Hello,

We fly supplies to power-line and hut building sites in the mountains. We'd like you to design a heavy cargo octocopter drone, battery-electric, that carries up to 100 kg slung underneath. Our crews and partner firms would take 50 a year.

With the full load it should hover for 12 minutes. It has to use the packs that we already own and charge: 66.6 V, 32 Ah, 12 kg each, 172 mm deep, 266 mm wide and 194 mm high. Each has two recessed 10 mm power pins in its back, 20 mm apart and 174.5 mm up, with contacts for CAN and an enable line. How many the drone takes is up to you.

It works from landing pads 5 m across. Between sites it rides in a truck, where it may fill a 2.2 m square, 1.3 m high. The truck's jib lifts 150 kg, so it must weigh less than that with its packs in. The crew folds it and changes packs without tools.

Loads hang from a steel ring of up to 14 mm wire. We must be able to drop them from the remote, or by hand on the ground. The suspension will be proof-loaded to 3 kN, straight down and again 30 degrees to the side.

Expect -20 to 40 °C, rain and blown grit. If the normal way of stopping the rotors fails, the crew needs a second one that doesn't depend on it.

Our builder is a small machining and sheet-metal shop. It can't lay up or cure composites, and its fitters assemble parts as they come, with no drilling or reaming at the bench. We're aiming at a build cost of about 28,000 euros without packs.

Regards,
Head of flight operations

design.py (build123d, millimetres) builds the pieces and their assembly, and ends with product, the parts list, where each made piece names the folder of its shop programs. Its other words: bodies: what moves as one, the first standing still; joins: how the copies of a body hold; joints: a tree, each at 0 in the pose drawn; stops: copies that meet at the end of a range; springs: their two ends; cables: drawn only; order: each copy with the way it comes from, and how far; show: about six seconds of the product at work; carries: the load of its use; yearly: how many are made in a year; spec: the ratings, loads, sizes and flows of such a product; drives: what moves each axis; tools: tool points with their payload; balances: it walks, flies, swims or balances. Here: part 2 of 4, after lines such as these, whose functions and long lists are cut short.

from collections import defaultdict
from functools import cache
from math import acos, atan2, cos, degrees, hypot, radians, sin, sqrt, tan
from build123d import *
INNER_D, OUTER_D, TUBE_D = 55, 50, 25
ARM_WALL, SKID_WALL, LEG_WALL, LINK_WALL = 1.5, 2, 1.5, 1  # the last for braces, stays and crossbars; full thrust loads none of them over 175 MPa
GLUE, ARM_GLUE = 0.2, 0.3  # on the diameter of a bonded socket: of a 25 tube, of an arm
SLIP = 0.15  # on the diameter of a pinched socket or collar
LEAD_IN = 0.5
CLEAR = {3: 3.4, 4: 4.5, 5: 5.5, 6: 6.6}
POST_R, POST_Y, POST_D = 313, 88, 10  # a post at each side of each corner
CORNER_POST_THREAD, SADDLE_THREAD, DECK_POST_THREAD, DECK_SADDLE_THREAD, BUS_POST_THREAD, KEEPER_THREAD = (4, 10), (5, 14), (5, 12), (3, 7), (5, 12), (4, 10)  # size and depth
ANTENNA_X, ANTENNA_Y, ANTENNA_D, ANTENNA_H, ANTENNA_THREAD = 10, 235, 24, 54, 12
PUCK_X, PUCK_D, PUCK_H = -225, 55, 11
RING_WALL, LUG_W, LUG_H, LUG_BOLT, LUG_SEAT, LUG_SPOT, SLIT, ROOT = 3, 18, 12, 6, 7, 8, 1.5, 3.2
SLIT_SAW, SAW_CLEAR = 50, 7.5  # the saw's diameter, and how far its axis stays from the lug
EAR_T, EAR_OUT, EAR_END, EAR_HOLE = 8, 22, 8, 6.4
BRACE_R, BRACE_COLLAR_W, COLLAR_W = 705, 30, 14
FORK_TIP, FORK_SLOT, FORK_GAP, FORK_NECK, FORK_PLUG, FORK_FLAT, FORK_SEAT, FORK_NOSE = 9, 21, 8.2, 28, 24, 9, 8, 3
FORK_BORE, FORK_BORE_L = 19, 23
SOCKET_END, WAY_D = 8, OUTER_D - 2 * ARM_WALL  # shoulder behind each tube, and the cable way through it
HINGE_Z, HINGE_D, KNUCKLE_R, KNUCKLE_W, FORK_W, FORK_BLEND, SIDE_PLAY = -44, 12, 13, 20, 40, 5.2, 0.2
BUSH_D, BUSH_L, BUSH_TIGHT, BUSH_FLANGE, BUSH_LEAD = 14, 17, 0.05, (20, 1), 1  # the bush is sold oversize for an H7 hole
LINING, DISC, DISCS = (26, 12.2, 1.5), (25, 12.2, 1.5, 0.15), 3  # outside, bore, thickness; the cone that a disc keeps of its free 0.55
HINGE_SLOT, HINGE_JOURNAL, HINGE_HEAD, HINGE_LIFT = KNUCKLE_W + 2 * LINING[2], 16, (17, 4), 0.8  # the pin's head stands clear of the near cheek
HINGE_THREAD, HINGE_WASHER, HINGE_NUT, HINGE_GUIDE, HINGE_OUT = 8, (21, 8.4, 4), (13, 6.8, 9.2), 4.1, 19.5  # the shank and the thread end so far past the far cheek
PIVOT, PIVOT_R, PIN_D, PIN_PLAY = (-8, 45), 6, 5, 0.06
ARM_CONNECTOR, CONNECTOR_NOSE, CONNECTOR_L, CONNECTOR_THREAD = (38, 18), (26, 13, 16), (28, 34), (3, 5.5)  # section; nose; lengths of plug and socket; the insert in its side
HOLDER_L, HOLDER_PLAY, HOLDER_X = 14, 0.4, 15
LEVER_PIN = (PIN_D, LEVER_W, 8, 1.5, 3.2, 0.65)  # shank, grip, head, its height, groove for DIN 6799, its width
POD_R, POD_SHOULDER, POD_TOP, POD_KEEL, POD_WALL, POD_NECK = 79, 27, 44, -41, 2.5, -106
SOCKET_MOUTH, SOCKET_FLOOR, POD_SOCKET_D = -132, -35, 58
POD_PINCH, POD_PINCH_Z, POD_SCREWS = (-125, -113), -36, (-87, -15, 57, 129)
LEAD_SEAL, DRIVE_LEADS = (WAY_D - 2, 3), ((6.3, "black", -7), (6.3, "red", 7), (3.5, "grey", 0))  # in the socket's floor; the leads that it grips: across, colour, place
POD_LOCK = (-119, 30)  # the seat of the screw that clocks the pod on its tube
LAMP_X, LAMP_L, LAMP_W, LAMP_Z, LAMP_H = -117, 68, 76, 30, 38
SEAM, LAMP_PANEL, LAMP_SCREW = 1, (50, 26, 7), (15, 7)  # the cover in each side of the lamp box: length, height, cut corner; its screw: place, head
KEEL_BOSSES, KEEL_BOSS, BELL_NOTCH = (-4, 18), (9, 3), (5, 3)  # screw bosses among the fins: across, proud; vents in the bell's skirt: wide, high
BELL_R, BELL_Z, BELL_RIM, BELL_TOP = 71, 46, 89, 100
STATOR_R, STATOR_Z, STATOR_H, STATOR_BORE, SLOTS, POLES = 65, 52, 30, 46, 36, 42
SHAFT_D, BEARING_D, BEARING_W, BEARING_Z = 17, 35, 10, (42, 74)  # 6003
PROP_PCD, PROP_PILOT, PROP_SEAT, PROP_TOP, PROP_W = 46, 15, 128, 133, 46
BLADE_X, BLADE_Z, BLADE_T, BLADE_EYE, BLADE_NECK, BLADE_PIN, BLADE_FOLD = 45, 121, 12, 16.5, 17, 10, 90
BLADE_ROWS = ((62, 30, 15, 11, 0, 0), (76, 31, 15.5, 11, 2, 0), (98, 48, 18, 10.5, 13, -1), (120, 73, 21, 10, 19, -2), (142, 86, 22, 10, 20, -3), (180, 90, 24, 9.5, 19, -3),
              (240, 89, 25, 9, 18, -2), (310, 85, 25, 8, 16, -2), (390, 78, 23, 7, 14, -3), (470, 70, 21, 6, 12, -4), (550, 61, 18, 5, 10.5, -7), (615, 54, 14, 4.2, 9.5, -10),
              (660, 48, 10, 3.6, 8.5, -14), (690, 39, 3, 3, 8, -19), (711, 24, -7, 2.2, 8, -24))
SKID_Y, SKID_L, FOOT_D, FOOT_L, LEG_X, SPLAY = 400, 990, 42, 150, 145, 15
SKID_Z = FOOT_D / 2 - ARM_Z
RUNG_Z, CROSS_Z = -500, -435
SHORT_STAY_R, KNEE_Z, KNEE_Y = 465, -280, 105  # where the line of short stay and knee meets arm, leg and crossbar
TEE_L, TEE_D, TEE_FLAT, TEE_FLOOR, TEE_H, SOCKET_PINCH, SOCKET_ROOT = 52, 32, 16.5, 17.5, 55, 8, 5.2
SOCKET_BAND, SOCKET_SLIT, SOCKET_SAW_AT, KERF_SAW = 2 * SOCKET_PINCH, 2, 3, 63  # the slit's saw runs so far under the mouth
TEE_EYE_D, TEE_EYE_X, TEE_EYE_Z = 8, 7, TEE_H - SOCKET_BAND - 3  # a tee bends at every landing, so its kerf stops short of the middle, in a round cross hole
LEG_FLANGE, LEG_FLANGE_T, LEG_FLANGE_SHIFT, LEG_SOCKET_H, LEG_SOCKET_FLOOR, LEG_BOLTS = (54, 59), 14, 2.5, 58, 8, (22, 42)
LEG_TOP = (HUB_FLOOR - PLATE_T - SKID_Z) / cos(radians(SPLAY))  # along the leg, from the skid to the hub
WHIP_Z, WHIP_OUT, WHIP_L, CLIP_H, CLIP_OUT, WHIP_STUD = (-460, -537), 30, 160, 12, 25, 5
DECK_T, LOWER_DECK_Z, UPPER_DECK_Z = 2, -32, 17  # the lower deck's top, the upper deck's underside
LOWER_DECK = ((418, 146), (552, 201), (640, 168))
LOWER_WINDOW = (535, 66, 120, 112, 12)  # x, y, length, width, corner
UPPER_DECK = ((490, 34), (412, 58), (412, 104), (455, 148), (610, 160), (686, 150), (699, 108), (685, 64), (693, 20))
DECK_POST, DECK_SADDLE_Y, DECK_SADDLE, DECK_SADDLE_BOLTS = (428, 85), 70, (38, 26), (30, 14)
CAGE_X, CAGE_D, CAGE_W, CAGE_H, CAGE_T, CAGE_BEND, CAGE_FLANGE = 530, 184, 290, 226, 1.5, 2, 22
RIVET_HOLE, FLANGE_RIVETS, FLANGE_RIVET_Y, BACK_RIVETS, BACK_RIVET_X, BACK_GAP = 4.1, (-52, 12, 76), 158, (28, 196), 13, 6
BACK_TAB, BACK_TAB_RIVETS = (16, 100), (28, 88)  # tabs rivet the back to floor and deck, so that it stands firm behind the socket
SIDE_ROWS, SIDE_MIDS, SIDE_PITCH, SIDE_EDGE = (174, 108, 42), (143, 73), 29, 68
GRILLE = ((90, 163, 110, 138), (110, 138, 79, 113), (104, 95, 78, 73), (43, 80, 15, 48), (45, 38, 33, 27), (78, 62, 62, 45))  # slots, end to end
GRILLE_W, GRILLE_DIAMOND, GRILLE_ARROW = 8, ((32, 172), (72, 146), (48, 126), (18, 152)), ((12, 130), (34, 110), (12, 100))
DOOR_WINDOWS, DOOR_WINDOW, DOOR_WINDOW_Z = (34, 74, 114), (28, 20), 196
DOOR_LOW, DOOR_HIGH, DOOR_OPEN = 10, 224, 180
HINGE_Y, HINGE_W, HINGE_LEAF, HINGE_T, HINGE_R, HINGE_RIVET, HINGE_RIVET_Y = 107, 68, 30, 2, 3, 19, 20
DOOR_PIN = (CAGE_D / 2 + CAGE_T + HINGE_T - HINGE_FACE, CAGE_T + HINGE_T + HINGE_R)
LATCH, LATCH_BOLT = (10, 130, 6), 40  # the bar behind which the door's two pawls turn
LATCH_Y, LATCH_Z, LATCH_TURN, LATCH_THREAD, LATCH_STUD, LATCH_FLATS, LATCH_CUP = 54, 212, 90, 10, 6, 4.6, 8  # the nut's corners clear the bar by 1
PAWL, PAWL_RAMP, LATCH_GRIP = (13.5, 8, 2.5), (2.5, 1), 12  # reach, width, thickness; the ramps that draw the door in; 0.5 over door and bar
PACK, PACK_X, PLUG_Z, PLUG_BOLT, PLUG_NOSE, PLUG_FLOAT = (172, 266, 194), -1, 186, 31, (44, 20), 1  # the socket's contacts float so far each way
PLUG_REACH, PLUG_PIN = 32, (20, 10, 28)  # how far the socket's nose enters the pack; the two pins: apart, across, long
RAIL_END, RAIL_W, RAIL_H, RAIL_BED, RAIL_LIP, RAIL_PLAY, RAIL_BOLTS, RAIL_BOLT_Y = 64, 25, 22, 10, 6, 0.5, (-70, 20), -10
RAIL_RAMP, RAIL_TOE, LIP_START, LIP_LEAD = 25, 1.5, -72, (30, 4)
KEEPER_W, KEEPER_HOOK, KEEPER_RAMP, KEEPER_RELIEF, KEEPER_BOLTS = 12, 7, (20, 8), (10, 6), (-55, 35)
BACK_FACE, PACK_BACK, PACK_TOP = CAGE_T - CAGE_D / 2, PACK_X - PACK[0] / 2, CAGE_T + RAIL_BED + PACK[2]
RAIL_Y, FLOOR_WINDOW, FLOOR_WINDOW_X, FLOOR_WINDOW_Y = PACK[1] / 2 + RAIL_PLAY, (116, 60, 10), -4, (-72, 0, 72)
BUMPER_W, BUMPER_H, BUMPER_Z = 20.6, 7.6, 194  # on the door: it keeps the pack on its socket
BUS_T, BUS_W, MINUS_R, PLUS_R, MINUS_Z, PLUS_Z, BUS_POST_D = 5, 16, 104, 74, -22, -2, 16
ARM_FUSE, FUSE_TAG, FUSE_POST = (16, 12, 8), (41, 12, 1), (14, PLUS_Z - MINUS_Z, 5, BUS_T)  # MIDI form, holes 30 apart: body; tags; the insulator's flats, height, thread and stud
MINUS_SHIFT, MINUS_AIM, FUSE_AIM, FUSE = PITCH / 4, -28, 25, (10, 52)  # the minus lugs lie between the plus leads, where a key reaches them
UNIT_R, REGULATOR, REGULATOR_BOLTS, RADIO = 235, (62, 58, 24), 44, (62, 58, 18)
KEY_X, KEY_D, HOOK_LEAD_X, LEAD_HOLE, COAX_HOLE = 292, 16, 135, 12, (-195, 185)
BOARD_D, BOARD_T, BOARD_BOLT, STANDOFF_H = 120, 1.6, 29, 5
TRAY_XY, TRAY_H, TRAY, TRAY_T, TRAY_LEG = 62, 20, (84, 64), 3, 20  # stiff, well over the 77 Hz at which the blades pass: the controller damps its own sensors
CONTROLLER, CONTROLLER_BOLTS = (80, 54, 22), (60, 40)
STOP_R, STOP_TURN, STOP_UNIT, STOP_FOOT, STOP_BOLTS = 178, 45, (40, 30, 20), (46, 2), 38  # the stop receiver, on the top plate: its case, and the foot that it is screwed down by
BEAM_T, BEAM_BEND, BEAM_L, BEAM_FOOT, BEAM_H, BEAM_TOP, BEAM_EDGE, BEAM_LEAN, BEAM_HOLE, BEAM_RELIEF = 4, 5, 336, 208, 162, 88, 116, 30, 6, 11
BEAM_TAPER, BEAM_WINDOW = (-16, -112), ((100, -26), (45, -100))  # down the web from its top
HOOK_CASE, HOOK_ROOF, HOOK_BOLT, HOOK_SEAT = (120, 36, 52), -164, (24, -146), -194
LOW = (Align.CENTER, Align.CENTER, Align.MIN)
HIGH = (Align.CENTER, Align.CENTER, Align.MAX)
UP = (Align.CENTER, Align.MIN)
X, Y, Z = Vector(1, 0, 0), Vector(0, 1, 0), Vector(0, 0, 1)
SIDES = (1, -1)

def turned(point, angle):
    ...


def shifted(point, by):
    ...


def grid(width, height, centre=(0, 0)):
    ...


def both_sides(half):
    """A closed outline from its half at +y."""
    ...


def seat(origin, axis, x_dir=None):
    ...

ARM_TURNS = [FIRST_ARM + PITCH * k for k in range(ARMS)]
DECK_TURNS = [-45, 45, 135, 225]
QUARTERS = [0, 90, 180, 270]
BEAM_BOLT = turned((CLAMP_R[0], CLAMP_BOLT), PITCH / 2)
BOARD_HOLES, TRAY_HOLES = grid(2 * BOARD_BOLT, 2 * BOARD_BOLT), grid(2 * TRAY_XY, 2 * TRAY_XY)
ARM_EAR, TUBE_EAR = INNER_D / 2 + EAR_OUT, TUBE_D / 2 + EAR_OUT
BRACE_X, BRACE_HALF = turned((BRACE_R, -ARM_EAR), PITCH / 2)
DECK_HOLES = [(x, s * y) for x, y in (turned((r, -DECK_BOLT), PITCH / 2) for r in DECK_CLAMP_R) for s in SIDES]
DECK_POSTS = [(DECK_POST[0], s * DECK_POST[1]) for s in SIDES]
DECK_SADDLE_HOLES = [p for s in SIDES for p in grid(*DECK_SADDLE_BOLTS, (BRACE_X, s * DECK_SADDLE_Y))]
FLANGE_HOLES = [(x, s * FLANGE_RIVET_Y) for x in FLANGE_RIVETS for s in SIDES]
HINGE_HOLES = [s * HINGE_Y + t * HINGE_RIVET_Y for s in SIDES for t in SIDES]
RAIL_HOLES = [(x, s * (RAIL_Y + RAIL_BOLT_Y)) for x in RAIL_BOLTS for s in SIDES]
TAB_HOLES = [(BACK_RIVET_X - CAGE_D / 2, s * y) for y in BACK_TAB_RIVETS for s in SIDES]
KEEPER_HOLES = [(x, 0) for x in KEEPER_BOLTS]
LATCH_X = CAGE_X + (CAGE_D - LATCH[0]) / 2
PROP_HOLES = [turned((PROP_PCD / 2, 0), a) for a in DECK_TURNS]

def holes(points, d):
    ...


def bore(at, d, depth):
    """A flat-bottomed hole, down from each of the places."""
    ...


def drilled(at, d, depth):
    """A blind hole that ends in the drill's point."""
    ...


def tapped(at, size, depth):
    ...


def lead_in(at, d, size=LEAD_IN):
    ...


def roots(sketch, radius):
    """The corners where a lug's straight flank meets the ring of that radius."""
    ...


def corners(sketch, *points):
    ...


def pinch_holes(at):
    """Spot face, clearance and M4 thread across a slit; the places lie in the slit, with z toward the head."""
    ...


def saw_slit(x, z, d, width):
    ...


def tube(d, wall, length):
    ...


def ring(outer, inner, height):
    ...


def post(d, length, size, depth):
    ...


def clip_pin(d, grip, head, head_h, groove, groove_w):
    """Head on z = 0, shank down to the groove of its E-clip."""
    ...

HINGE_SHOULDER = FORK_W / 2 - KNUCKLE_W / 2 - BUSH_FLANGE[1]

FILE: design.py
def make_hinge_pin():
    """z = 0 is the near cheek's side. The journal slides in that cheek, so that its shoulder bears on the bush's flange."""
    with BuildPart() as part:
        with BuildSketch(Plane.XY.offset(HINGE_LIFT)):
            RegularPolygon(HINGE_HEAD[0] / 2, 6, major_radius=False)
        extrude(amount=HINGE_HEAD[1])
        for d, length in ((HINGE_JOURNAL - PIN_PLAY, HINGE_SHOULDER), (HINGE_D - PIN_PLAY, FORK_W + HINGE_GUIDE), (HINGE_THREAD, FORK_W + HINGE_OUT)):
            with Locations((0, 0, HINGE_LIFT)):
                Cylinder(d / 2, length + HINGE_LIFT, align=HIGH)
            chamfer(part.edges().sort_by(Axis.Z)[0], LEAD_IN)
    return part.part


def make_lever_pin():
    return clip_pin(*LEVER_PIN)


# ---------------------------------------------------------------- braces, stays and landing gear
def make_fork_end():
    """The bolt stands on z; the plug is bonded into a tube that runs to +x."""
    plug = TUBE_D - 2 * LINK_WALL - GLUE
    end = FORK_NECK + FORK_PLUG
    with BuildPart() as part:
        with BuildSketch():
            Polygon((-FORK_TIP, 0), (end, 0), (end, plug / 2 - 1), (end - 1, plug / 2), (FORK_NECK, plug / 2), (FORK_NECK, TUBE_D / 2),
                    (FORK_NOSE - FORK_TIP, TUBE_D / 2), (-FORK_TIP, TUBE_D / 2 - FORK_NOSE), align=None)
        revolve(axis=Axis.X)
        drilled([seat((end, 0, 0), X)], FORK_BORE, FORK_BORE_L)
        Box(2 * FORK_SLOT, TUBE_D + 2, FORK_GAP, mode=Mode.SUBTRACT)
        with Locations((FORK_SEAT, 0, FORK_FLAT)):
            Box(FORK_NECK, TUBE_D, TUBE_D, align=(Align.MAX, Align.CENTER, Align.MIN), mode=Mode.SUBTRACT)
        bore([(0, 0, FORK_FLAT)], EAR_HOLE, FORK_FLAT)
        bore([(0, 0, 0)], 6, TUBE_D)
    return part.part


def up_leg(z):
    """How far up a leg that height lies."""
    return (z - SKID_Z) / cos(radians(SPLAY))


def strut(*ends):
    """A strut aimed between two places on two tubes, each given as (place, the tube's axis, reach of its ear): the middle of each collar, its bolt and the axis."""
    found = []
    for (place, axis, reach), (other, _, _) in zip(ends, ends[::-1]):
        line = (other - place).normalized()
        bolt = place + line * (reach / line.cross(axis).length)
        found.append((place + axis * (bolt - place).dot(axis), bolt, axis))
    return found


def struts_of(k):
    """Under an arm near the x axis, one long stay to the crossbar; under the others, a short stay to the leg and a knee on to the crossbar."""
    along = Vector(*turned((1, 0), ARM_TURNS[k]))
    sx, sy = (1 if v > 0 else -1 for v in (along.X, along.Y))
    if abs(along.X) > abs(along.Y):
        foot = LEG_X / abs(along.X)
        head = foot + (BRACE_R - foot) * CROSS_Z / (CROSS_Z + ARM_EAR)
        return {"Long stay tube": strut((along * head, along, ARM_EAR), (along * foot + Z * CROSS_Z, Y * sx, TUBE_EAR))}
    up = Vector(0, -sy * sin(radians(SPLAY)), cos(radians(SPLAY)))
    leg = (Vector(sx * LEG_X, sy * SKID_Y, SKID_Z) + up * up_leg(KNEE_Z), up, TUBE_EAR)
    return {"Short stay tube": strut((along * SHORT_STAY_R, along, ARM_EAR), leg), "Knee tube": strut((Vector(sx * LEG_X, sy * KNEE_Y, CROSS_Z), Y * sx, TUBE_EAR), leg)}


CROSS_HALF = SKID_Y - up_leg(CROSS_Z) * sin(radians(SPLAY)) - TUBE_EAR / cos(radians(SPLAY))
BRACE_L, CROSSBAR_L = 2 * (BRACE_HALF - FORK_NECK), 2 * (CROSS_HALF - FORK_NECK)
LONG_STAY_L, SHORT_STAY_L, KNEE_L = ((a[1] - b[1]).length - 2 * FORK_NECK for k in (1, 2) for a, b in struts_of(k).values())
LEG_L, RUNG_L = LEG_TOP - LEG_SOCKET_FLOOR - TEE_FLOOR, 2 * (LEG_X - TEE_FLOOR)
PLUG_H = 2  # head of the plug in a skid's end
SKID_TUBE_L = SKID_L - 2 * PLUG_H


def make_brace_tube():
    return tube(TUBE_D, LINK_WALL, BRACE_L)


def make_long_stay_tube():
    return tube(TUBE_D, LINK_WALL, LONG_STAY_L)


def make_short_stay_tube():
    return tube(TUBE_D, LINK_WALL, SHORT_STAY_L)


def make_knee_tube():
    return tube(TUBE_D, LINK_WALL, KNEE_L)


def make_crossbar_tube():
    return tube(TUBE_D, LINK_WALL, CROSSBAR_L)


def make_leg_tube():
    return tube(TUBE_D, LEG_WALL, LEG_L)


def make_rung_tube():
    return tube(TUBE_D, LEG_WALL, RUNG_L)


def make_skid_tube():
    return tube(TUBE_D, SKID_WALL, SKID_TUBE_L)


def make_foot_sleeve():
    return tube(FOOT_D, (FOOT_D - TUBE_D) / 2, FOOT_L - PLUG_H)


def socket_section():
    with BuildSketch() as section:
        Circle(TUBE_D / 2 + RING_WALL)
        Rectangle(LUG_W, TUBE_D / 2 + LUG_H, rotation=-90, align=UP)
        fillet(roots(section, TUBE_D / 2 + RING_WALL), SOCKET_ROOT)
    return section.sketch


def socket_pinch(height):
    return seat((TUBE_D / 2 + LUG_BOLT, 0, height - SOCKET_PINCH), Y)


def socket_notch(height, foot):
    """What is cut from the lug under the band."""
    with BuildSketch(Plane.XZ) as notch, Locations((TUBE_D / 2 + RING_WALL, foot + 1)):
        RectangleRounded(TUBE_D, height - SOCKET_BAND - foot - 1, SOCKET_ROOT, align=(Align.MIN, Align.MIN))
    return notch.sketch


def socket_mouth(height, foot, floor, kerf_end=0):
    bore([(0, 0, height)], TUBE_D + SLIP, height - floor)
    lead_in([(0, 0, height)], TUBE_D + SLIP)
    pinch_holes([socket_pinch(height)])
    with Locations((kerf_end, 0, height - SOCKET_BAND)):
        Box(TUBE_D, 2 * TUBE_D, SOCKET_SLIT, align=(Align.MIN, Align.CENTER, Align.MAX), mode=Mode.SUBTRACT)
    extrude(socket_notch(height, foot), amount=TUBE_D, both=True, mode=Mode.SUBTRACT)
    saw_slit(TUBE_D / 2 + LUG_H + SAW_CLEAR, height - SOCKET_SAW_AT, SLIT_SAW, SOCKET_SLIT)


def make_tube_tee():
    with BuildPart() as part:
        with BuildSketch(Plane.YZ):
            Circle(TEE_D / 2)
            Rectangle(TEE_D, TEE_FLAT, align=UP)
            Circle((TUBE_D + GLUE) / 2, mode=Mode.SUBTRACT)
        extrude(amount=TEE_L / 2, both=True)
        lead_in([seat((s * TEE_L / 2, 0, 0), s * X) for s in SIDES], TUBE_D + GLUE)
        extrude(Pos(0, 0, TEE_FLAT) * socket_section(), amount=TEE_H - TEE_FLAT)
        socket_mouth(TEE_H, TEE_FLAT, TEE_FLOOR, TEE_EYE_X)
        bore([seat((TEE_EYE_X, TEE_D / 2, TEE_EYE_Z), Y)], TEE_EYE_D, TEE_D)
    return part.part


LEG_SEAT = Rot(180 - SPLAY, 0, 0)  # the face of a leg socket that lies against the hub


def leg_flange():
    with BuildSketch() as flange, Locations((0, LEG_FLANGE_SHIFT)):
        RectangleRounded(*LEG_FLANGE, 6)
    return flange.sketch


def make_leg_socket():
    """z runs down the leg."""
    with BuildPart() as part:
        extrude(leg_flange(), amount=LEG_FLANGE_T, both=True)
        split(bisect_by=Plane(LEG_SEAT), keep=Keep.BOTTOM)
        bore([LEG_SEAT * Pos(x, y) for x, y in grid(*LEG_BOLTS)], 5, 2 * LEG_FLANGE_T)
        extrude(Pos(0, 0, LEG_FLANGE_T) * socket_section(), amount=LEG_SOCKET_H - LEG_FLANGE_T)
        socket_mouth(LEG_SOCKET_H, LEG_FLANGE_T, LEG_SOCKET_FLOOR)
    return part.part


def make_whip_clip():
    with BuildPart() as part:
        with BuildSketch() as section:
            Circle(TUBE_D / 2 + RING_WALL)
            Rectangle(CLIP_H, CLIP_OUT, rotation=-90, align=UP)
            fillet(roots(section, TUBE_D / 2 + RING_WALL), ROOT)
            Circle(TUBE_D / 2 + GLUE, mode=Mode.SUBTRACT)
        extrude(amount=CLIP_H / 2, both=True)
        bore([seat((CLIP_OUT, 0, 0), X)], WHIP_STUD + GLUE, 9)
    return part.part


# ---------------------------------------------------------------- decks and cages
def make_lower_deck():
    x, y, length, width, corner = LOWER_WINDOW
    with BuildPart() as part:
        with BuildSketch() as sketch:
            Polygon(*both_sides(LOWER_DECK), align=None)
            fillet(sketch.vertices(), 8)
            with Locations((x, y), (x, -y)):
                RectangleRounded(length, width, corner, mode=Mode.SUBTRACT)
            holes(DECK_HOLES + DECK_POSTS, CLEAR[5])
            holes([(LATCH_X, s * LATCH_BOLT) for s in SIDES] + [shifted(p, (CAGE_X, 0)) for p in KEEPER_HOLES], CLEAR[4])
            holes([shifted(p, (CAGE_X, 0)) for p in FLANGE_HOLES + TAB_HOLES], RIVET_HOLE)
        extrude(amount=DECK_T)
    return part.part


def make_upper_deck():
    with BuildPart() as part:
        with BuildSketch() as sketch:
            Polygon(*both_sides(UPPER_DECK), align=None)
            fillet(sketch.vertices(), 8)
            holes(DECK_POSTS, CLEAR[5])
            holes(DECK_SADDLE_HOLES, CLEAR[3])
        extrude(amount=DECK_T)
    return part.part


def make_deck_post():
    return post(POST_D, UPPER_DECK_Z - LOWER_DECK_Z, *DECK_POST_THREAD)


def make_deck_saddle():
    """Bonded on a brace, which runs along y."""
    outer, (width, length) = TUBE_D / 2 + RING_WALL, DECK_SADDLE
    flank = turned((outer, 0), -10)
    with BuildPart() as part:
        with BuildSketch(Plane.XZ):
            Circle(outer)
            Polygon(flank, (width / 2, UPPER_DECK_Z), (-width / 2, UPPER_DECK_Z), (-flank[0], flank[1]), align=None)
            Circle((TUBE_D + GLUE) / 2, mode=Mode.SUBTRACT)
        extrude(amount=length / 2, both=True)
        lead_in([seat((0, s * length / 2, 0), s * Y) for s in SIDES], TUBE_D + GLUE)
        tapped([(x, y, UPPER_DECK_Z) for x, y in grid(*DECK_SADDLE_BOLTS)], *DECK_SADDLE_THREAD)
    return part.part


def side_pattern():
    """The openings in a cage's side: x from its middle, y up from its underside."""
    with BuildSketch() as arrow:
        RegularPolygon(20, 3)
        fillet(arrow.vertices(), 6)
    with BuildSketch() as sketch:
        for z in SIDE_ROWS:
            with Locations((0, z)), PolarLocations(SIDE_PITCH, 2):
                add(arrow.sketch)
        for z in SIDE_MIDS:
            with Locations((0, z)):
                Circle(9.5)
                with Locations((SIDE_EDGE, 0), (-SIDE_EDGE, 0)):
                    RectangleRounded(18, 30, 4)
    return sketch.sketch


def floor_pattern():
    with BuildSketch() as sketch:
        with Locations(*RAIL_HOLES):
            Circle(CLEAR[4] / 2)
        with Locations(*TAB_HOLES, *[(DOOR_PIN[0] - HINGE_RIVET, y) for y in HINGE_HOLES]):
            Circle(RIVET_HOLE / 2)
        with Locations(*[(FLOOR_WINDOW_X, y) for y in FLOOR_WINDOW_Y]):
            RectangleRounded(*FLOOR_WINDOW)
    return sketch.sketch


def grille():
    """The openings in a cage's door and back: x across, y up from the cage's underside."""
    with BuildSketch() as sketch:
        for outline in (GRILLE_DIAMOND, GRILLE_ARROW):
            Polygon(*outline[::-1], align=None)
        fillet(sketch.vertices(), 3)
        for x0, y0, x1, y1 in GRILLE:
            SlotCenterPoint(((x0 + x1) / 2, (y0 + y1) / 2), (x1, y1), GRILLE_W)
        mirror(about=Plane.YZ)
    return sketch.sketch


def bent_section(points, thickness, radius):
    """Sheet along a middle line, with round bends."""
    with BuildSketch() as section:
        with BuildLine():
            FilletPolyline(*points, radius=radius + thickness / 2)
        trace(line_width=thickness)
    return section.sketch


BACK_RIVET_HOLES = [(BACK_RIVET_X - CAGE_D / 2, z) for z in BACK_RIVETS]


def make_cage_tray():
    wall, low, high = (CAGE_W - CAGE_T) / 2, CAGE_T / 2, CAGE_H - CAGE_T / 2
    half = [(wall, low), (wall, high), (CAGE_W / 2 + CAGE_FLANGE, high)]
    with BuildPart() as part:
        extrude(Plane.YZ * bent_section([(-y, z) for y, z in half[::-1]] + half, CAGE_T, CAGE_BEND), amount=CAGE_D / 2, both=True)
        with BuildSketch(Plane.XZ):
            add(side_pattern())
            with Locations(*BACK_RIVET_HOLES):
                Circle(RIVET_HOLE / 2)
        extrude(amount=CAGE_W, both=True, mode=Mode.SUBTRACT)
        extrude(floor_pattern(), amount=CAGE_T, both=True, mode=Mode.SUBTRACT)
        bore([(x, y, CAGE_H) for x, y in FLANGE_HOLES], RIVET_HOLE, CAGE_T)
    return part.part


def back_pattern():
    with BuildSketch() as sketch:
        add(grille())
        with Locations((0, PLUG_Z)):
            RectangleRounded(PLUG_NOSE[0] + 2 * PLUG_FLOAT, PLUG_NOSE[1] + 2 * PLUG_FLOAT, 2)
            with Locations((PLUG_BOLT, 0), (-PLUG_BOLT, 0)):
                Circle(CLEAR[4] / 2)
    return sketch.sketch


def make_cage_back():
    wall, back, edge = CAGE_W / 2 - 1.5 * CAGE_T, (CAGE_T - CAGE_D) / 2, CAGE_FLANGE - CAGE_D / 2
    half, low, high = [(back, wall), (edge, wall)], 1.5 * CAGE_T, CAGE_H - CAGE_T / 2
    tabs = Plane.XZ * bent_section([(edge, low), (back, low), (back, high), (edge, high)], CAGE_T, CAGE_BEND)
    with BuildPart() as part:
        extrude(Pos(0, 0, BACK_GAP) * bent_section([(x, -y) for x, y in half[::-1]] + half, CAGE_T, CAGE_BEND), amount=CAGE_H - 2 * BACK_GAP, dir=Z)
        for s in SIDES:
            extrude(Pos(0, s * BACK_TAB[0], 0) * tabs, amount=BACK_TAB[1] - BACK_TAB[0], dir=s * Y)
        extrude(Plane.YZ * back_pattern(), amount=CAGE_D, both=True, mode=Mode.SUBTRACT)
        bore([seat((x, CAGE_W / 2, z), Y) for x, z in BACK_RIVET_HOLES], RIVET_HOLE, CAGE_W)
        bore([(x, y, CAGE_H) for x, y in TAB_HOLES], RIVET_HOLE, CAGE_H)
    return part.part


def make_cage_door():
    """Flat: x across, y up from the cage's underside."""
    with BuildPart() as part:
        with BuildSketch():
            with Locations((0, DOOR_LOW)):
                RectangleRounded(CAGE_W, DOOR_HIGH - DOOR_LOW, 2, align=UP)
            add(grille(), mode=Mode.SUBTRACT)
            with Locations(*[(s * x, DOOR_WINDOW_Z) for x in DOOR_WINDOWS for s in SIDES]):
                RectangleRounded(*DOOR_WINDOW, 4, mode=Mode.SUBTRACT)
            holes([(y, DOOR_PIN[1] + HINGE_RIVET) for y in HINGE_HOLES], RIVET_HOLE)
            holes([(s * LATCH_Y, LATCH_Z) for s in SIDES], LATCH_THREAD + 0.2)
        extrude(amount=CAGE_T)
    return part.part


def make_door_block():
    with BuildPart() as part:
        Box(*LATCH, align=HIGH)
        bore([(0, s * LATCH_BOLT, 0) for s in SIDES], 4, LATCH[2])
    return part.part


def rail_lips():
    """In plan: the lip beside the pack, which opens toward the door, and the stop behind it."""
    end = RAIL_END - RAIL_RAMP
    with BuildSketch() as lips:
        Polygon((LIP_START, 0), (end - LIP_LEAD[0], 0), (end, LIP_LEAD[1]), (end, RAIL_LIP), (LIP_START, RAIL_LIP), align=None)
        with Locations((BACK_FACE, RAIL_LIP)):
            Rectangle(PACK_BACK - BACK_FACE, RAIL_W, align=(Align.MIN, Align.MAX))
    return lips.sketch


def rail_side():
    """The ramp starts below the hinge's knuckle, and runs on up through the lip."""
    run = RAIL_RAMP * (RAIL_H - RAIL_TOE) / (RAIL_BED - RAIL_TOE)
    with BuildSketch() as side:
        Polygon((BACK_FACE, 0), (RAIL_END, 0), (RAIL_END, RAIL_TOE), (RAIL_END - run, RAIL_H), (BACK_FACE, RAIL_H), align=None)
    return Plane.XZ * side.sketch


def make_pack_rail():
    """Bears the pack close to the cage's side and guides it onto its socket: y outward from the face of the lip."""
    with BuildPart() as part:
        with Locations((BACK_FACE, RAIL_LIP, 0)):
            Box(RAIL_END - BACK_FACE, RAIL_W, RAIL_BED, align=(Align.MIN, Align.MAX, Align.MIN))
        extrude(rail_lips(), amount=RAIL_H, dir=Z)
        extrude(rail_side(), amount=RAIL_W, both=True, mode=Mode.INTERSECT)
        bore([(x, RAIL_BOLT_Y, RAIL_BED) for x in RAIL_BOLTS], 4, RAIL_BED)
    return part.part


def make_mirrored_pack_rail():
    with BuildPart() as part:
        add(make_pack_rail())
        mirror(about=Plane.XZ, mode=Mode.REPLACE)
    return part.part


def keeper_side():
    under = PACK_TOP + RAIL_PLAY - CAGE_H
    relief = [(PACK_BACK, under + KEEPER_RELIEF[1]), (PACK_BACK + KEEPER_RELIEF[0], under + KEEPER_RELIEF[1])]
    with BuildSketch() as side:
        Polygon((BACK_FACE, 0), (BACK_FACE, under - KEEPER_HOOK), (PACK_BACK, under - KEEPER_HOOK), *relief, (PACK_BACK + sum(KEEPER_RELIEF), under),
                (RAIL_END - KEEPER_RAMP[0], under), (RAIL_END, under + KEEPER_RAMP[1]), (RAIL_END, 0), align=None)
        fillet(corners(side, *relief), ROOT)
    return Plane.XZ * side.sketch


def make_pack_keeper():
    """Under the deck: it holds the pack down, and its hook stops the pack's top."""
    with BuildPart() as part:
        extrude(keeper_side(), amount=KEEPER_W / 2, both=True)
        tapped([(x, y, 0) for x, y in KEEPER_HOLES], *KEEPER_THREAD)
    return part.part


# ---------------------------------------------------------------- busbars, avionics and cargo release
PLUS_TAPS = ARM_TURNS + DECK_TURNS
MINUS_TAPS = [a + MINUS_SHIFT for a in PLUS_TAPS] + ARM_TURNS


def busbar(radius, taps):
    with BuildPart() as part:
        with BuildSketch():
            Circle(radius + BUS_W / 2)
            Circle(radius - BUS_W / 2, mode=Mode.SUBTRACT)
            holes([turned((radius, 0), a) for a in taps], 5)
            holes([turned((radius, 0), a) for a in QUARTERS], CLEAR[5])
        extrude(amount=BUS_T)
    return part.part


def make_minus_busbar():
    return busbar(MINUS_R, MINUS_TAPS)


def make_plus_busbar():
    return busbar(PLUS_R, PLUS_TAPS)


def make_avionics_tray():
    with BuildPart() as part:
        with BuildSketch() as sketch:
            Rectangle(*TRAY)
            for turn in DECK_TURNS[:2]:
                SlotCenterToCenter(2 * sqrt(2) * TRAY_XY, TRAY_LEG, rotation=turn)
            fillet([v for v in sketch.vertices() if hypot(v.X, v.Y) < TRAY_XY], 4)
            holes(TRAY_HOLES + grid(*CONTROLLER_BOLTS), CLEAR[3])
        extrude(amount=TRAY_T)
    return part.part


def make_distribution_board():
    with BuildPart() as part:
        with BuildSketch():
            Circle(BOARD_D / 2)
            holes(BOARD_HOLES, 3.2)
        extrude(amount=BOARD_T)
    return part.part


BEAM_WALL = (HOOK_CASE[1] + BEAM_T) / 2
BEAM_WEB = (BEAM_TOP - BEAM_WALL) / sin(radians(BEAM_LEAN))
BEAM_KNEE = -BEAM_T / 2 - BEAM_WEB * cos(radians(BEAM_LEAN))
BEAM_PLANE = Plane((0, BEAM_TOP, -BEAM_T / 2), X, (0, -cos(radians(BEAM_LEAN)), sin(radians(BEAM_LEAN))))

def beam_cuts():
    """What is cut from a beam's web: x along it, y up its slope to its top."""
    with BuildSketch() as cuts:
        Polygon(*BEAM_WINDOW[::-1], *[(-x, y) for x, y in BEAM_WINDOW], align=None)
        fillet(cuts.vertices(), 8)
        Polygon((BEAM_L / 2, BEAM_TAPER[0]), (BEAM_FOOT / 2, BEAM_TAPER[1]), (BEAM_FOOT / 2, -2 * BEAM_WEB), (BEAM_L, -2 * BEAM_WEB), (BEAM_L, BEAM_TAPER[0]), align=None)
        mirror(about=Plane.YZ)
    return cuts.sketch


def make_load_beam():
    line = [(BEAM_WALL, -BEAM_H), (BEAM_WALL, BEAM_KNEE), (BEAM_TOP, -BEAM_T / 2), (BEAM_EDGE, -BEAM_T / 2)]
    with BuildPart() as part:
        extrude(Plane.YZ * bent_section(line, BEAM_T, BEAM_BEND), amount=BEAM_L / 2, both=True)
        extrude(BEAM_PLANE * beam_cuts(), amount=BEAM_TOP, both=True, mode=Mode.SUBTRACT)
        bore([(s * BEAM_BOLT[0], BEAM_BOLT[1], 0) for s in SIDES], BEAM_HOLE, BEAM_T)
        bore([(0, MINUS_R, 0)], BEAM_RELIEF, BEAM_T)  # for the screw of a busbar's post
        bore([seat((s * HOOK_BOLT[0], BEAM_WALL + BEAM_T, HOOK_BOLT[1]), Y) for s in SIDES], CLEAR[6], 2 * BEAM_T)
    return part.part


# ---------------------------------------------------------------- the bought drive, with what its cover hides
def pod_body(inset):
    r, low = POD_R - inset, POD_KEEL + inset
    front = [(POD_TOP + 1, POD_R + 1), (-8 + inset, POD_R + 1), (-27 + inset, 36), (-30 + inset, 29 - inset), (low, 25 - inset)][:3 if inset else 5]
    with BuildPart() as body:
        with BuildSketch(Plane.XZ):
            Polygon((0, low), (r - 10, low), (r - 2, -22), (r, -8), (r, POD_SHOULDER), (BELL_R + 1 - inset, POD_TOP), (0, POD_TOP), align=None)
        revolve()
        with BuildSketch(Plane.XY.offset(low)):
            Polygon(*both_sides([(POD_NECK + inset, 42 - inset), (-38, r - 11)]), align=None)
        extrude(amount=LAMP_Z - inset - low)
        with BuildSketch(Plane.YZ):
            Polygon(*[(y, z) for z, y in front[::-1]], *[(-y, z) for z, y in front], align=None)
        extrude(amount=2 * POD_R, both=True, mode=Mode.INTERSECT)
    return body.part


def make_pod_cover():
    with BuildPart() as part:
        add(pod_body(0))
        add(pod_body(POD_WALL), mode=Mode.SUBTRACT)
        with Locations((-24, 0, -20)):
            Box(136, 42, 30, align=HIGH, mode=Mode.SUBTRACT)  # the controller's fins lie open in the keel
        with Locations((-24, 0, POD_KEEL + 6)):
            Box(136, 70, 10, align=HIGH, mode=Mode.SUBTRACT)
        bore([seat((POD_NECK, 0, 0), -X)], POD_SOCKET_D, SOCKET_FLOOR - POD_NECK + 3)
        with BuildSketch(Plane.XY.offset(-8)), Locations(*[(x + shift, s * y) for x in range(-36, 37, 18) for y, shift in ((46, 0), (58, -4)) for s in SIDES]):
            Rectangle(7, 3)  # vents, which also drain it
        extrude(amount=-25, mode=Mode.SUBTRACT)
        bore([seat((-66, s * 60, 20), s * Y) for s in SIDES], 9, 7)
        shoulder = seat(((POD_R + BELL_R + 1) / 2, 0, (POD_SHOULDER + POD_TOP) / 2), (POD_TOP - POD_SHOULDER, 0, POD_R - BELL_R - 1))
        bore([Rot(0, 0, turn) * shoulder * Pos(0, 0, 0.5) for turn in POD_SCREWS], 5, 1.7)  # sunk screw heads
        with BuildPart() as lamp, Locations((LAMP_X, 0, LAMP_Z)):
            Box(LAMP_L, LAMP_W, LAMP_H, align=LOW)
            chamfer(lamp.edges().filter_by(Axis.Z) + lamp.edges().group_by(Axis.Z)[-1], 5)
            with Locations((-LAMP_L / 2, 0, 3)):
                Box(4, 58, 29, align=LOW, mode=Mode.SUBTRACT)
        for s in SIDES:
            flank = Plane((LAMP_X, s * LAMP_W / 2, LAMP_Z + LAMP_PANEL[1] / 2 + 4), X, s * Y)
            with BuildSketch(flank) as seam:
                Rectangle(*LAMP_PANEL[:2])
                chamfer(seam.vertices(), LAMP_PANEL[2])
                offset(amount=-SEAM, kind=Kind.INTERSECTION, mode=Mode.SUBTRACT)
            extrude(amount=-SEAM, mode=Mode.SUBTRACT)
            with Locations(flank.location * Pos(LAMP_SCREW[0], 0)):
                Cone(LAMP_SCREW[1] / 2, LAMP_SCREW[1] / 4, 1.5, align=LOW)
        with BuildSketch(Plane.XY.offset(POD_SHOULDER - SEAM)):  # the seam between shoulder and bowl
            Circle(POD_R + SEAM)
            Circle(POD_R - SEAM, mode=Mode.SUBTRACT)
            split(bisect_by=Plane.YZ.offset(-POD_R / 2))
        extrude(amount=-SEAM, mode=Mode.SUBTRACT)
    return part.part


def make_motor_mount():
    """Tube socket with its pinch clamp, the controller's finned seat, the motor's base and the stator post."""
    with BuildPart() as part:
        with BuildSketch(Plane.YZ.offset(SOCKET_MOUTH)):
            half = [(14, -45), (14, -30), (27, -22), (32, 8), (LAMP_W / 2, 22), (LAMP_W / 2, LAMP_Z)]
            Polygon(*half, *[(-y, z) for y, z in half[::-1]], align=None)
        extrude(amount=POD_NECK - SOCKET_MOUTH)
        with BuildSketch(Plane.YZ.offset(POD_NECK)):
            Circle(POD_SOCKET_D / 2)
        extrude(amount=SOCKET_FLOOR - POD_NECK + 3)
        with Locations((-24, 0, -30)):
            Box(136, 42, 3, align=HIGH)
            with Locations(*[(0, y, 0) for y in range(-18, 19, 6)]):
                Box(136, 2, 9, align=HIGH)
            with Locations(*[(x + 24, s * 15, 0) for x in KEEL_BOSSES for s in SIDES]):
                Cylinder(KEEL_BOSS[0] / 2, 9 + KEEL_BOSS[1], align=HIGH)
        with Locations((7, 0, -30)):
            Box(74, 42, 8, align=LOW)
        with Locations((-60, 0, -30)):
            Box(50, 16, 4, align=LOW)
        with Locations((-48, 0, 24)):
            Box(24, 26, 10, align=LOW)
        with Locations((0, 0, 33)):
            Cylinder(BELL_R - 1.5, POD_TOP - 33, align=LOW)
            Cylinder(STATOR_BORE / 2, BEARING_Z[1] + BEARING_W - 33, align=LOW)
        with Locations((0, 0, 37)):
            add(ring(2 * BELL_R - 9, STATOR_BORE, 10), mode=Mode.SUBTRACT)
        mouth = [seat((SOCKET_MOUTH, 0, 0), -X)]
        bore(mouth, OUTER_D, SOCKET_FLOOR - SOCKET_MOUTH)  # for a 50 tube
        bore(mouth, LEAD_SEAL[0], SOCKET_FLOOR - SOCKET_MOUTH + LEAD_SEAL[1])
        with Locations((SOCKET_MOUTH, 0, 0)):
            Box(2 * (POD_NECK - SOCKET_MOUTH) + 20, SLIT, OUTER_D, align=HIGH, mode=Mode.SUBTRACT)
        bore([seat((x, 14, POD_PINCH_Z), Y) for x in POD_PINCH], 9.5, 6)
        bore([seat((x, 14, POD_PINCH_Z), Y) for x in POD_PINCH], CLEAR[5], 14)
        bore([seat((x, 0, POD_PINCH_Z), Y) for x in POD_PINCH], 5, 14)
        lock = seat((*POD_LOCK, 0), Y)
        bore([lock * Pos(0, 0, 3)], 10, 3)
        bore([lock], 5, POD_LOCK[1])
        bore([(0, 0, BEARING_Z[1] + BEARING_W)], BEARING_D, BEARING_W)
        bore([(0, 0, BEARING_Z[0] + BEARING_W)], BEARING_D, 20)
        bore([(0, 0, BEARING_Z[1])], BEARING_D - 4, 30)
        bore([(48, y, POD_TOP) for y in (-10, 0, 10)], 6, 12)  # phase leads
    return part.part


def make_lead_seal():
    """Keeps what runs down the arm out of the pod."""
    with BuildPart() as part:
        with BuildSketch(Plane.YZ):
            Circle(LEAD_SEAL[0] / 2)
            for d, _, y in DRIVE_LEADS:
                holes([(y, 0)], d)
        extrude(amount=LEAD_SEAL[1])
    return part.part


def make_lamp_lens():
    with BuildPart() as part:
        Box(4, 58, 29, align=LOW)
        chamfer(part.faces().sort_by(Axis.X)[0].edges(), 1.5)
    return part.part


def make_speed_controller():
    """The potted board: transistors against the fins, capacitors and the terminals of the arm's three leads on top."""
    with BuildPart() as part:
        with Locations((14, 0, -22)):
            Box(84, 66, 5, align=LOW)
        with Locations(*[(x, s * 24, -17) for x in (-12, 6, 24) for s in SIDES]):
            Cylinder(8, 32, align=LOW)
        with Locations((12, 0, -17)):
            Box(14, 28, 32, align=LOW)
    return part.part


def stator_teeth():
    with BuildSketch() as teeth, PolarLocations(40, SLOTS):
        Rectangle(STATOR_R - 42, 4.5, align=(Align.MIN, Align.CENTER))
    return teeth.sketch


def make_motor_stator():
    with BuildPart() as part:
        with BuildSketch():
            Circle(STATOR_R)
            Circle(STATOR_R - 2.5, mode=Mode.SUBTRACT)
            with PolarLocations(STATOR_R, SLOTS, 180 / SLOTS):
                Rectangle(8, 2.5, mode=Mode.SUBTRACT)
            add(stator_teeth())
            Circle(42)
            Circle(STATOR_BORE / 2, mode=Mode.SUBTRACT)
            with PolarLocations(31, 8):
                Circle(5.5, mode=Mode.SUBTRACT)
        extrude(amount=STATOR_H)
    return part.part


def make_motor_winding():
    with BuildPart() as part:
        with BuildSketch(Plane.XY.offset(-4)):
            Circle(STATOR_R - 3)
            Circle(43, mode=Mode.SUBTRACT)
            with PolarLocations(45, SLOTS, 180 / SLOTS):
                Rectangle(20, 0.8, align=(Align.MIN, Align.CENTER), mode=Mode.SUBTRACT)
        extrude(amount=STATOR_H + 8)
        extrude(stator_teeth(), amount=STATOR_H, mode=Mode.SUBTRACT)
        with Locations(*[(48, y, -3) for y in (-10, 0, 10)]):
            Cylinder(2.5, STATOR_Z + 14, align=HIGH)  # phase leads, down to the controller
    return part.part


def make_rotor_bell():
    """Cap with its fan vents, steel ring, shaft and the propeller's pilot."""
    r, under = SHAFT_D / 2, BEARING_Z[1] + BEARING_W
    with BuildPart() as part:
        with BuildSketch(Plane.XZ):
            Polygon((0, 35), (r, 35), (r, under), (r + 2.5, under), (r + 2.5, under + 1.5), (32, under + 1.5), (36, 93), (BELL_R - 3, BELL_RIM + 2), (BELL_R - 3, BELL_Z), (BELL_R, BELL_Z),
                    (BELL_R, BELL_RIM + 4), (BELL_R - 2, BELL_RIM + 6), (32, BELL_TOP), (PROP_PILOT / 2, BELL_TOP), (PROP_PILOT / 2, BELL_TOP + 4), (0, BELL_TOP + 4), align=None)
        revolve()
        with Locations((0, 0, BELL_RIM - 0.5)), PolarLocations(BELL_R, 18):
            Box(12, 17, 4.5, mode=Mode.SUBTRACT)
        with Locations((0, 0, BELL_Z)), PolarLocations(BELL_R, POLES):
            Box(8, *BELL_NOTCH, align=LOW, mode=Mode.SUBTRACT)
        bore([(x, y, BELL_TOP) for x, y in PROP_HOLES], 6, 14)
    return part.part


def make_rotor_magnets():
    with BuildPart() as part:
        with BuildSketch():
            Circle(BELL_R - 3.05)
            Circle(STATOR_R + 0.5, mode=Mode.SUBTRACT)
            with PolarLocations(STATOR_R, POLES):
                Rectangle(4.4, 1.6, mode=Mode.SUBTRACT)
        extrude(amount=STATOR_H)
    return part.part


def make_propeller_hub():
    reach, low = BLADE_X + BLADE_EYE + 3, BLADE_Z - BLADE_T / 2 - 1
    with BuildPart() as part:
        with BuildSketch(Plane.XY.offset(low - 6)) as plan:
            Polygon(*both_sides([(-reach, 14), (-28, PROP_W / 2), (28, PROP_W / 2), (reach, 14)]), align=None)
            fillet([v for v in plan.vertices() if abs(v.X) > BLADE_X], 12)
        extrude(amount=PROP_TOP - low + 6)
        with Locations((0, 0, BELL_TOP)):
            Cylinder(30, low - 6 - BELL_TOP, align=LOW)
        with Locations(*[(s * BLADE_X * 2, 0, BLADE_Z) for s in SIDES]):
            Box(2 * (BLADE_X + BLADE_NECK), 2 * PROP_W, BLADE_T + 2, mode=Mode.SUBTRACT)  # the block between stops the blades
        with Locations((0, 0, BLADE_Z)):
            Box(18, 2 * PROP_W, 9, mode=Mode.SUBTRACT)
        bore([(0, 0, PROP_TOP)], PROP_PILOT, PROP_TOP - BELL_TOP)
        bore([(x, y, PROP_TOP) for x, y in PROP_HOLES], CLEAR[6], PROP_TOP - BELL_TOP)
        bore([(x, y, PROP_TOP) for x, y in PROP_HOLES], 11, PROP_TOP - PROP_SEAT - 1)
        bore([(s * BLADE_X, 0, PROP_TOP) for s in SIDES], BLADE_PIN, PROP_TOP - low + 6)
    return part.part


def make_blade_bolt():
    grip = PROP_TOP - BLADE_Z + BLADE_T / 2 + 7
    with BuildPart() as part:
        Cylinder(9, 3.5, align=LOW)
        chamfer(part.edges().sort_by(Axis.Z)[-1], 1.5)
        Cylinder(BLADE_PIN / 2, grip, align=HIGH)
        with BuildSketch(Plane.XY.offset(-grip)):
            RegularPolygon(7, 6, major_radius=False)  # its lock nut
        extrude(amount=-5)
        with BuildSketch(Plane.XY.offset(3.5)):
            RegularPolygon(2.5, 6, major_radius=False)
        extrude(amount=-3, mode=Mode.SUBTRACT)
    return part.part


def aerofoil(radius, chord, lead, thickness, angle, height):
    """A blade's section, with its leading edge toward +y; near the root it is a plain oval."""
    shape, points = min(1, (radius - BLADE_ROWS[0][0]) / 80), []
    for k in range(16):
        u, v = cos(radians(22.5 * k)), sin(radians(22.5 * k))
        y, z = turned((lead - chord * (1 - u) / 2, thickness / 2 * v * (1 + 0.6 * shape * u) + 0.04 * shape * chord * (1 - u * u)), angle)
        points.append((radius - BLADE_X, y, z + height))
    return Face(Wire([Edge.make_spline(points, periodic=True, parameters=list(range(17)))]))


def evenly(rows, count):
    """Rows at even steps of their first column, on curves through the given ones that never overshoot."""
    rates = [[(v - u) / (b[0] - a[0]) for u, v in zip(a, b)] for a, b in zip(rows, rows[1:])]
    slopes = [rates[0], *([2 * p * q / (p + q) if p * q > 0 else 0 for p, q in zip(a, b)] for a, b in zip(rates, rates[1:])), rates[-1]]
    for i in range(count + 1):
        x = rows[0][0] + (rows[-1][0] - rows[0][0]) * i / count
        k = max(n for n, row in enumerate(rows[:-1]) if row[0] <= x)
        step = rows[k + 1][0] - rows[k][0]
        t = (x - rows[k][0]) / step
        yield [a + t * t * (3 - 2 * t) * (b - a) + t * (1 - t) * step * ((1 - t) * p - t * q) for a, b, p, q in zip(rows[k], rows[k + 1], slopes[k], slopes[k + 1])]


@cache
def make_upper_blade():
    """From its pivot along x; it turns anticlockwise seen from above."""
    with BuildPart() as part:
        with BuildSketch():
            Circle(BLADE_EYE)
            Polygon(*both_sides([(0, BLADE_EYE - 0.5), (8, BLADE_NECK), (25, BLADE_NECK)]), align=None)
        extrude(amount=BLADE_T / 2, both=True)
        loft([aerofoil(*row) for row in evenly(BLADE_ROWS, 30)])
        bore([(0, 0, BLADE_T / 2)], BLADE_PIN + 0.1, BLADE_T)
    return part.part


def make_lower_blade():
    with BuildPart() as part:
        add(make_upper_blade())
        mirror(about=Plane.XZ, mode=Mode.REPLACE)
    return part.part


# ---------------------------------------------------------------- other bought pieces
def cap_screw(d, length):
    head = {3: 5.5, 4: 7, 5: 8.5, 6: 10}[d]
    with BuildPart() as part:
        Cylinder(head / 2, d, align=LOW)
        Cylinder(d / 2, length, align=HIGH)
        with BuildSketch(Plane.XY.offset(d)):
            RegularPolygon({3: 1.25, 4: 1.5, 5: 2, 6: 2.5}[d], 6, major_radius=False)
        extrude(amount=-0.55 * d, mode=Mode.SUBTRACT)
    return part.part


def button_screw(d, length):
    head, height = 1.9 * d, 0.55 * d
    with BuildPart() as part:
        with BuildSketch(Plane.XZ):
            Polygon((0, -length), (d / 2, -length), (d / 2, 0), (head / 2, 0), (head / 2, 0.2 * height), (0.38 * head, 0.7 * height), (0.22 * head, height), (0, height), align=None)
        revolve()
        with BuildSketch(Plane.XY.offset(height)):
            RegularPolygon(0.31 * d, 6, major_radius=False)
        extrude(amount=-0.7 * height, mode=Mode.SUBTRACT)
    return part.part


def nut(d, flats, height):
    with BuildPart() as part:
        with BuildSketch():
            RegularPolygon(flats / 2, 6, major_radius=False)
            Circle(d / 2, mode=Mode.SUBTRACT)
        extrude(amount=height)
    return part.part


def lock_nut(d, flats, height, overall):
    with BuildPart() as part:
        add(nut(d, flats, height))
        with Locations((0, 0, height)):
            add(ring(0.9 * flats, d, overall - height))
    return part.part


def make_plain_bush():
    """Its flange stands on z = 0."""
    with BuildPart() as part:
        add(ring(BUSH_FLANGE[0], HINGE_D, BUSH_FLANGE[1]))
        with Locations((0, 0, BUSH_FLANGE[1] - BUSH_L)):
            add(ring(BUSH_D + BUSH_TIGHT, HINGE_D, BUSH_L))
    return part.part


def make_disc_spring():
    """As fitted, on its outer edge."""
    outer, inner, thickness, cone = DISC
    with BuildPart() as part:
        with BuildSketch(Plane.XZ):
            Polygon((inner / 2, cone), (outer / 2, 0), (outer / 2, thickness), (inner / 2, thickness + cone), align=None)
        revolve()
    return part.part


def e_clip(groove, outside, thickness):
    """DIN 6799, open toward +x."""
    with BuildPart() as part:
        with BuildSketch():
            Circle(outside / 2)
            Circle(groove / 2, mode=Mode.SUBTRACT)
            Rectangle(outside, 0.86 * groove, align=(Align.MIN, Align.CENTER), mode=Mode.SUBTRACT)
        extrude(amount=thickness)
    return part.part


def blind_rivet(grip, d=4):
    with BuildPart() as part:
        with BuildSketch(Plane.XZ):
            r = d / 2
            Polygon((0, -grip - 4), (r + 0.1, -grip - 4), (r + 0.9, -grip - 1.5), (r + 0.9, -grip), (r, -grip), (r, 0), (d + 0.2, 0), (d + 0.2, 0.6), (1.2, 1.7), (0, 1.7), align=None)
        revolve()
    return part.part


def dowel(d, length):
    with BuildPart() as part:
        Cylinder(d / 2, length, align=LOW)
        chamfer(part.edges().filter_by(GeomType.CIRCLE), LEAD_IN)
    return part.part


PAWL_Z = -LATCH_GRIP  # the pawl's face, from the door's outside


def make_latch_cup():
    """On the door's outside, with z outward and x up. It holds the stud's spring and detent; the stud's lug turns in its notch."""
    with BuildPart() as part:
        Cylinder(LATCH_THREAD / 2 + 2, LATCH_CUP, align=LOW)
        Cylinder(LATCH_THREAD / 2, 6, align=HIGH)
        bore([(0, 0, LATCH_CUP)], LATCH_STUD + 0.1, 2 * LATCH_CUP)
        with Locations((-1, -1, LATCH_CUP)):
            Box(LATCH_THREAD, LATCH_THREAD, 3, align=(Align.MIN, Align.MIN, Align.MAX), mode=Mode.SUBTRACT)
    return part.part


def pawl_seat():
    with BuildSketch() as sketch:
        Circle(LATCH_STUD / 2)
        Rectangle(2 * LATCH_STUD, LATCH_FLATS, mode=Mode.INTERSECT)
    return sketch.sketch


def make_latch_stud():
    """Its wing stands out beyond the deck, and upright when the door is locked."""
    with BuildPart() as part:
        with Locations((0, 0, LATCH_CUP)):
            Cylinder(LATCH_THREAD / 2 + 2, 5, align=LOW)
            Cylinder(LATCH_STUD / 2, LATCH_CUP - PAWL_Z, align=HIGH)
            Box(LATCH_THREAD / 2 + 1, 2, 2.8, align=(Align.MIN, Align.CENTER, Align.MAX))
        with BuildSketch(Plane.XZ), Locations((0, LATCH_CUP + 3)):
            RectangleRounded(21, 21, 5, align=UP)
        extrude(amount=2, both=True)
        extrude(Pos(0, 0, PAWL_Z) * pawl_seat(), amount=PAWL[2] - 0.1, dir=-Z)
        bore([seat((0, 0, PAWL_Z - PAWL[2]), -Z)], 3, 10)
    return part.part


def make_latch_pawl():
    reach, width, thickness = PAWL
    with BuildPart() as part:
        with BuildSketch():
            with Locations((reach, 0)):
                RectangleRounded(reach + width / 2 + 1, width, 3, align=(Align.MAX, Align.CENTER))
            add(pawl_seat(), mode=Mode.SUBTRACT)
        extrude(amount=-thickness)
        with BuildSketch(Plane.YZ.offset(LATCH_STUD)):
            Polygon((width / 2 - PAWL_RAMP[0], 0), (width / 2, -PAWL_RAMP[1]), (width / 2, 0), align=None)
            mirror(about=Plane.YZ)
        extrude(amount=reach, mode=Mode.SUBTRACT)
    return part.part


def make_arm_socket():
    """From its mouth along z; two cut corners key it."""
    with BuildPart() as part:
        Box(*ARM_CONNECTOR, CONNECTOR_L[1], align=LOW)
        chamfer(part.edges().filter_by(Axis.Z), 2)
        add(connector_nose(), mode=Mode.SUBTRACT)
        bore([seat((ARM_CONNECTOR[0] / 2, 0, HOLDER_X - SOCKET_END), X)], *CONNECTOR_THREAD)
    return part.part


def connector_nose():
    with BuildPart() as nose:
        Box(*CONNECTOR_NOSE, align=LOW)
        chamfer(nose.edges().filter_by(Axis.Z).group_by(Axis.Y)[-1], 3)
    return nose.part


def make_arm_plug():
    with BuildPart() as part:
        Box(*ARM_CONNECTOR, CONNECTOR_L[0], align=HIGH)
        chamfer(part.edges().filter_by(Axis.Z), 2)
        add(connector_nose())
    return part.part


def make_thumb_screw():
    with BuildPart() as part:
        Cylinder(2.5, 10, align=HIGH)
        Cylinder(5, 7.5, align=LOW)
        with BuildSketch(Plane.XY.offset(7.5)):
            RegularPolygon(10, 20)
        extrude(amount=4)
    return part.part


def grommet(hole, inside, panel):
    with BuildPart() as part:
        with BuildSketch(Plane.XZ):
            half = [(inside / 2, 2), (hole / 2 + 1.5, 2), (hole / 2 + 2.5, 0), (hole / 2, 0)]
            Polygon(*half[::-1], *[(r, -panel - z) for r, z in half], align=None)
        revolve()
    return part.part


def cable_lug(palm, thickness, barrel, length):
    """A crimped tube lug for M5, with its barrel along +x."""
    with BuildPart() as part:
        with BuildSketch():
            Circle(palm / 2)
            Rectangle(14, palm, align=(Align.MIN, Align.CENTER))
            Circle(2.65, mode=Mode.SUBTRACT)
        extrude(amount=thickness)
        with BuildSketch(Plane.YZ.offset(12)), Locations((0, barrel / 2)):
            Circle(barrel / 2)
        extrude(amount=length - 12)
    return part.part


def make_regulator_fuse():
    with BuildPart() as part:
        add(cable_lug(*LUGS["Regulator lug"]))
        with BuildSketch(Plane.YZ.offset(LUGS["Regulator lug"][3] - 2)), Locations((0, FUSE[0] / 2)):
            Circle(FUSE[0] / 2)
        extrude(amount=FUSE[1] - LUGS["Regulator lug"][3] + 2)
    return part.part


def make_arm_fuse():
    """About its middle, along x; the tags lie on z = 0."""
    with BuildPart() as part:
        with BuildSketch():
            RectangleRounded(*FUSE_TAG[:2], 3)
            holes([(s * (MINUS_R - PLUS_R) / 2, 0) for s in SIDES], CLEAR[5])
        extrude(amount=FUSE_TAG[2])
        Box(*ARM_FUSE, align=LOW)
    return part.part


LUGS = {"Arm lug": (11, 2, 8, 26), "Pack lug": (13, 2, 11, 30), "Regulator lug": (10, 0.8, 4, 18)}  # palm, its thickness, barrel, length


def unit(size, bolts=(), d=4):
    """A closed electronic unit with tapped holes in its base."""
    with BuildPart() as part:
        Box(*size, align=LOW)
        chamfer(part.edges().filter_by(Axis.Z) + part.edges().group_by(Axis.Z)[-1], 2)
        if bolts:
            bore([seat((x, y, 0), -Z) for x, y in bolts], d, 8)
    return part.part


UNIT_BOLTS = [(s * REGULATOR_BOLTS / 2, 0) for s in SIDES]


def make_regulator():
    with BuildPart() as part:
        add(unit(REGULATOR, UNIT_BOLTS))
        with Locations(*[(0, s * y, REGULATOR[2]) for y in (10, 16, 22) for s in SIDES]):
            Box(REGULATOR[0], 3, 10, mode=Mode.SUBTRACT)
    return part.part


def make_stop_receiver():
    with BuildPart() as part:
        with BuildSketch():
            RectangleRounded(STOP_UNIT[0] - 4, STOP_FOOT[0], 4)
            holes([(0, s * STOP_BOLTS / 2) for s in SIDES], CLEAR[3])
        extrude(amount=STOP_FOOT[1])
        add(unit(STOP_UNIT))
    return part.part


def make_key_switch():
    with BuildPart() as part:
        Cylinder(KEY_D / 2 + 2, 3, align=LOW)
        Cylinder(KEY_D / 2, 14, align=HIGH)
        Cylinder(KEY_D / 2 - 1.5, 28, align=HIGH)
        with Locations((0, 0, 3)):
            Box(7, 1.8, 5, mode=Mode.SUBTRACT)
    return part.part


def make_rtk_antenna():
    with BuildPart() as part:
        Cylinder(ANTENNA_D / 2, ANTENNA_H, align=LOW)
        fillet(part.edges().sort_by(Axis.Z)[-1], 3)
        Cylinder(ANTENNA_D / 2 + 2, 4, align=LOW)
        Cylinder(ANTENNA_THREAD / 2, 10, align=HIGH)
    return part.part


def make_compass_puck():
    with BuildPart() as part:
        Cylinder(PUCK_D / 2, PUCK_H, align=LOW)
        fillet(part.edges().sort_by(Axis.Z)[-1], 6)
    return part.part


def make_whip_antenna():
    """Hangs from its swivel stud, which points to -x."""
    with BuildPart() as part:
        with Locations((0, 0, 12)):
            Cylinder(WHIP_OUT - CLIP_OUT, 40, align=HIGH)
        with Locations((0, 0, -28)):
            Cone(1.5, 3.5, WHIP_L - 28, align=HIGH)
        with BuildSketch(Plane.YZ):
            Circle(WHIP_STUD / 2)
        extrude(amount=CLIP_OUT - WHIP_OUT - 8)
    return part.part


def make_skid_plug():
    with BuildPart() as part:
        Cylinder(FOOT_D / 2 - 2, PLUG_H, align=LOW)
        chamfer(part.edges().sort_by(Axis.Z)[-1], 1.5)
        Cylinder((TUBE_D - GLUE) / 2 - SKID_WALL, 14, align=HIGH)
    return part.part


def stud_pillar(d, height, size, stud):
    """A hexagon standoff: a stud below, a tapped hole above."""
    with BuildPart() as part:
        with BuildSketch():
            RegularPolygon(d / 2, 6, major_radius=False)
        extrude(amount=height)
        Cylinder(size / 2, stud, align=HIGH)
        bore([(0, 0, height)], size, min(height - 0.5, 8))
    return part.part


def make_battery_pack():
    length, width, height = PACK
    with BuildPart() as part:
        with BuildSketch(Plane.YZ):
            RectangleRounded(width, height, 8, align=UP)
        extrude(amount=length / 2, both=True)
        with Locations((-length / 2, 0, PLUG_Z - CAGE_T - RAIL_BED)):
            Box(2 * PLUG_REACH + 3, PLUG_NOSE[0] + 2 * PLUG_FLOAT, PLUG_NOSE[1] + 2 * PLUG_FLOAT, mode=Mode.SUBTRACT)  # the socket's nose ends 1.5 short of the floor
        with Locations(*[seat((PLUG_REACH + 1.5 - length / 2, s * PLUG_PIN[0] / 2, PLUG_Z - CAGE_T - RAIL_BED), -X) for s in SIDES]):
            Cylinder(PLUG_PIN[1] / 2, PLUG_PIN[2] - 1.5, align=LOW)
            with Locations((0, 0, PLUG_PIN[2] - 1.5)):
                Cone(PLUG_PIN[1] / 2, PLUG_PIN[1] / 2 - 1.5, 1.5, align=LOW)
        with Locations((length / 2, 0, height - 40)):
            Box(36, 110, 26, mode=Mode.SUBTRACT)  # grip
    return part.part


def make_pack_socket():
    with BuildPart() as part:
        Box(30, 76, 30, align=(Align.MAX, Align.CENTER, Align.CENTER))
        chamfer(part.edges().filter_by(Axis.X), 3)
        with BuildSketch(Plane.YZ):
            RectangleRounded(*PLUG_NOSE, 2)
        extrude(amount=CAGE_D / 2 + PACK_BACK + PLUG_REACH)
        chamfer(part.faces().sort_by(Axis.X)[-1].edges(), 1.8)  # finds the pack's pocket
        bore([seat((CAGE_D / 2 + PACK_BACK + PLUG_REACH, s * PLUG_PIN[0] / 2, 0), X) for s in SIDES], *PLUG_PIN[1:])
        bore([seat((0, s * PLUG_BOLT, 0), X) for s in SIDES], 4, 10)
    return part.part


def make_pack_bumper():
    with BuildPart() as part:
        with BuildSketch():
            RectangleRounded(BUMPER_W, BUMPER_W, 3)
        extrude(amount=BUMPER_H, taper=15)
    return part.part
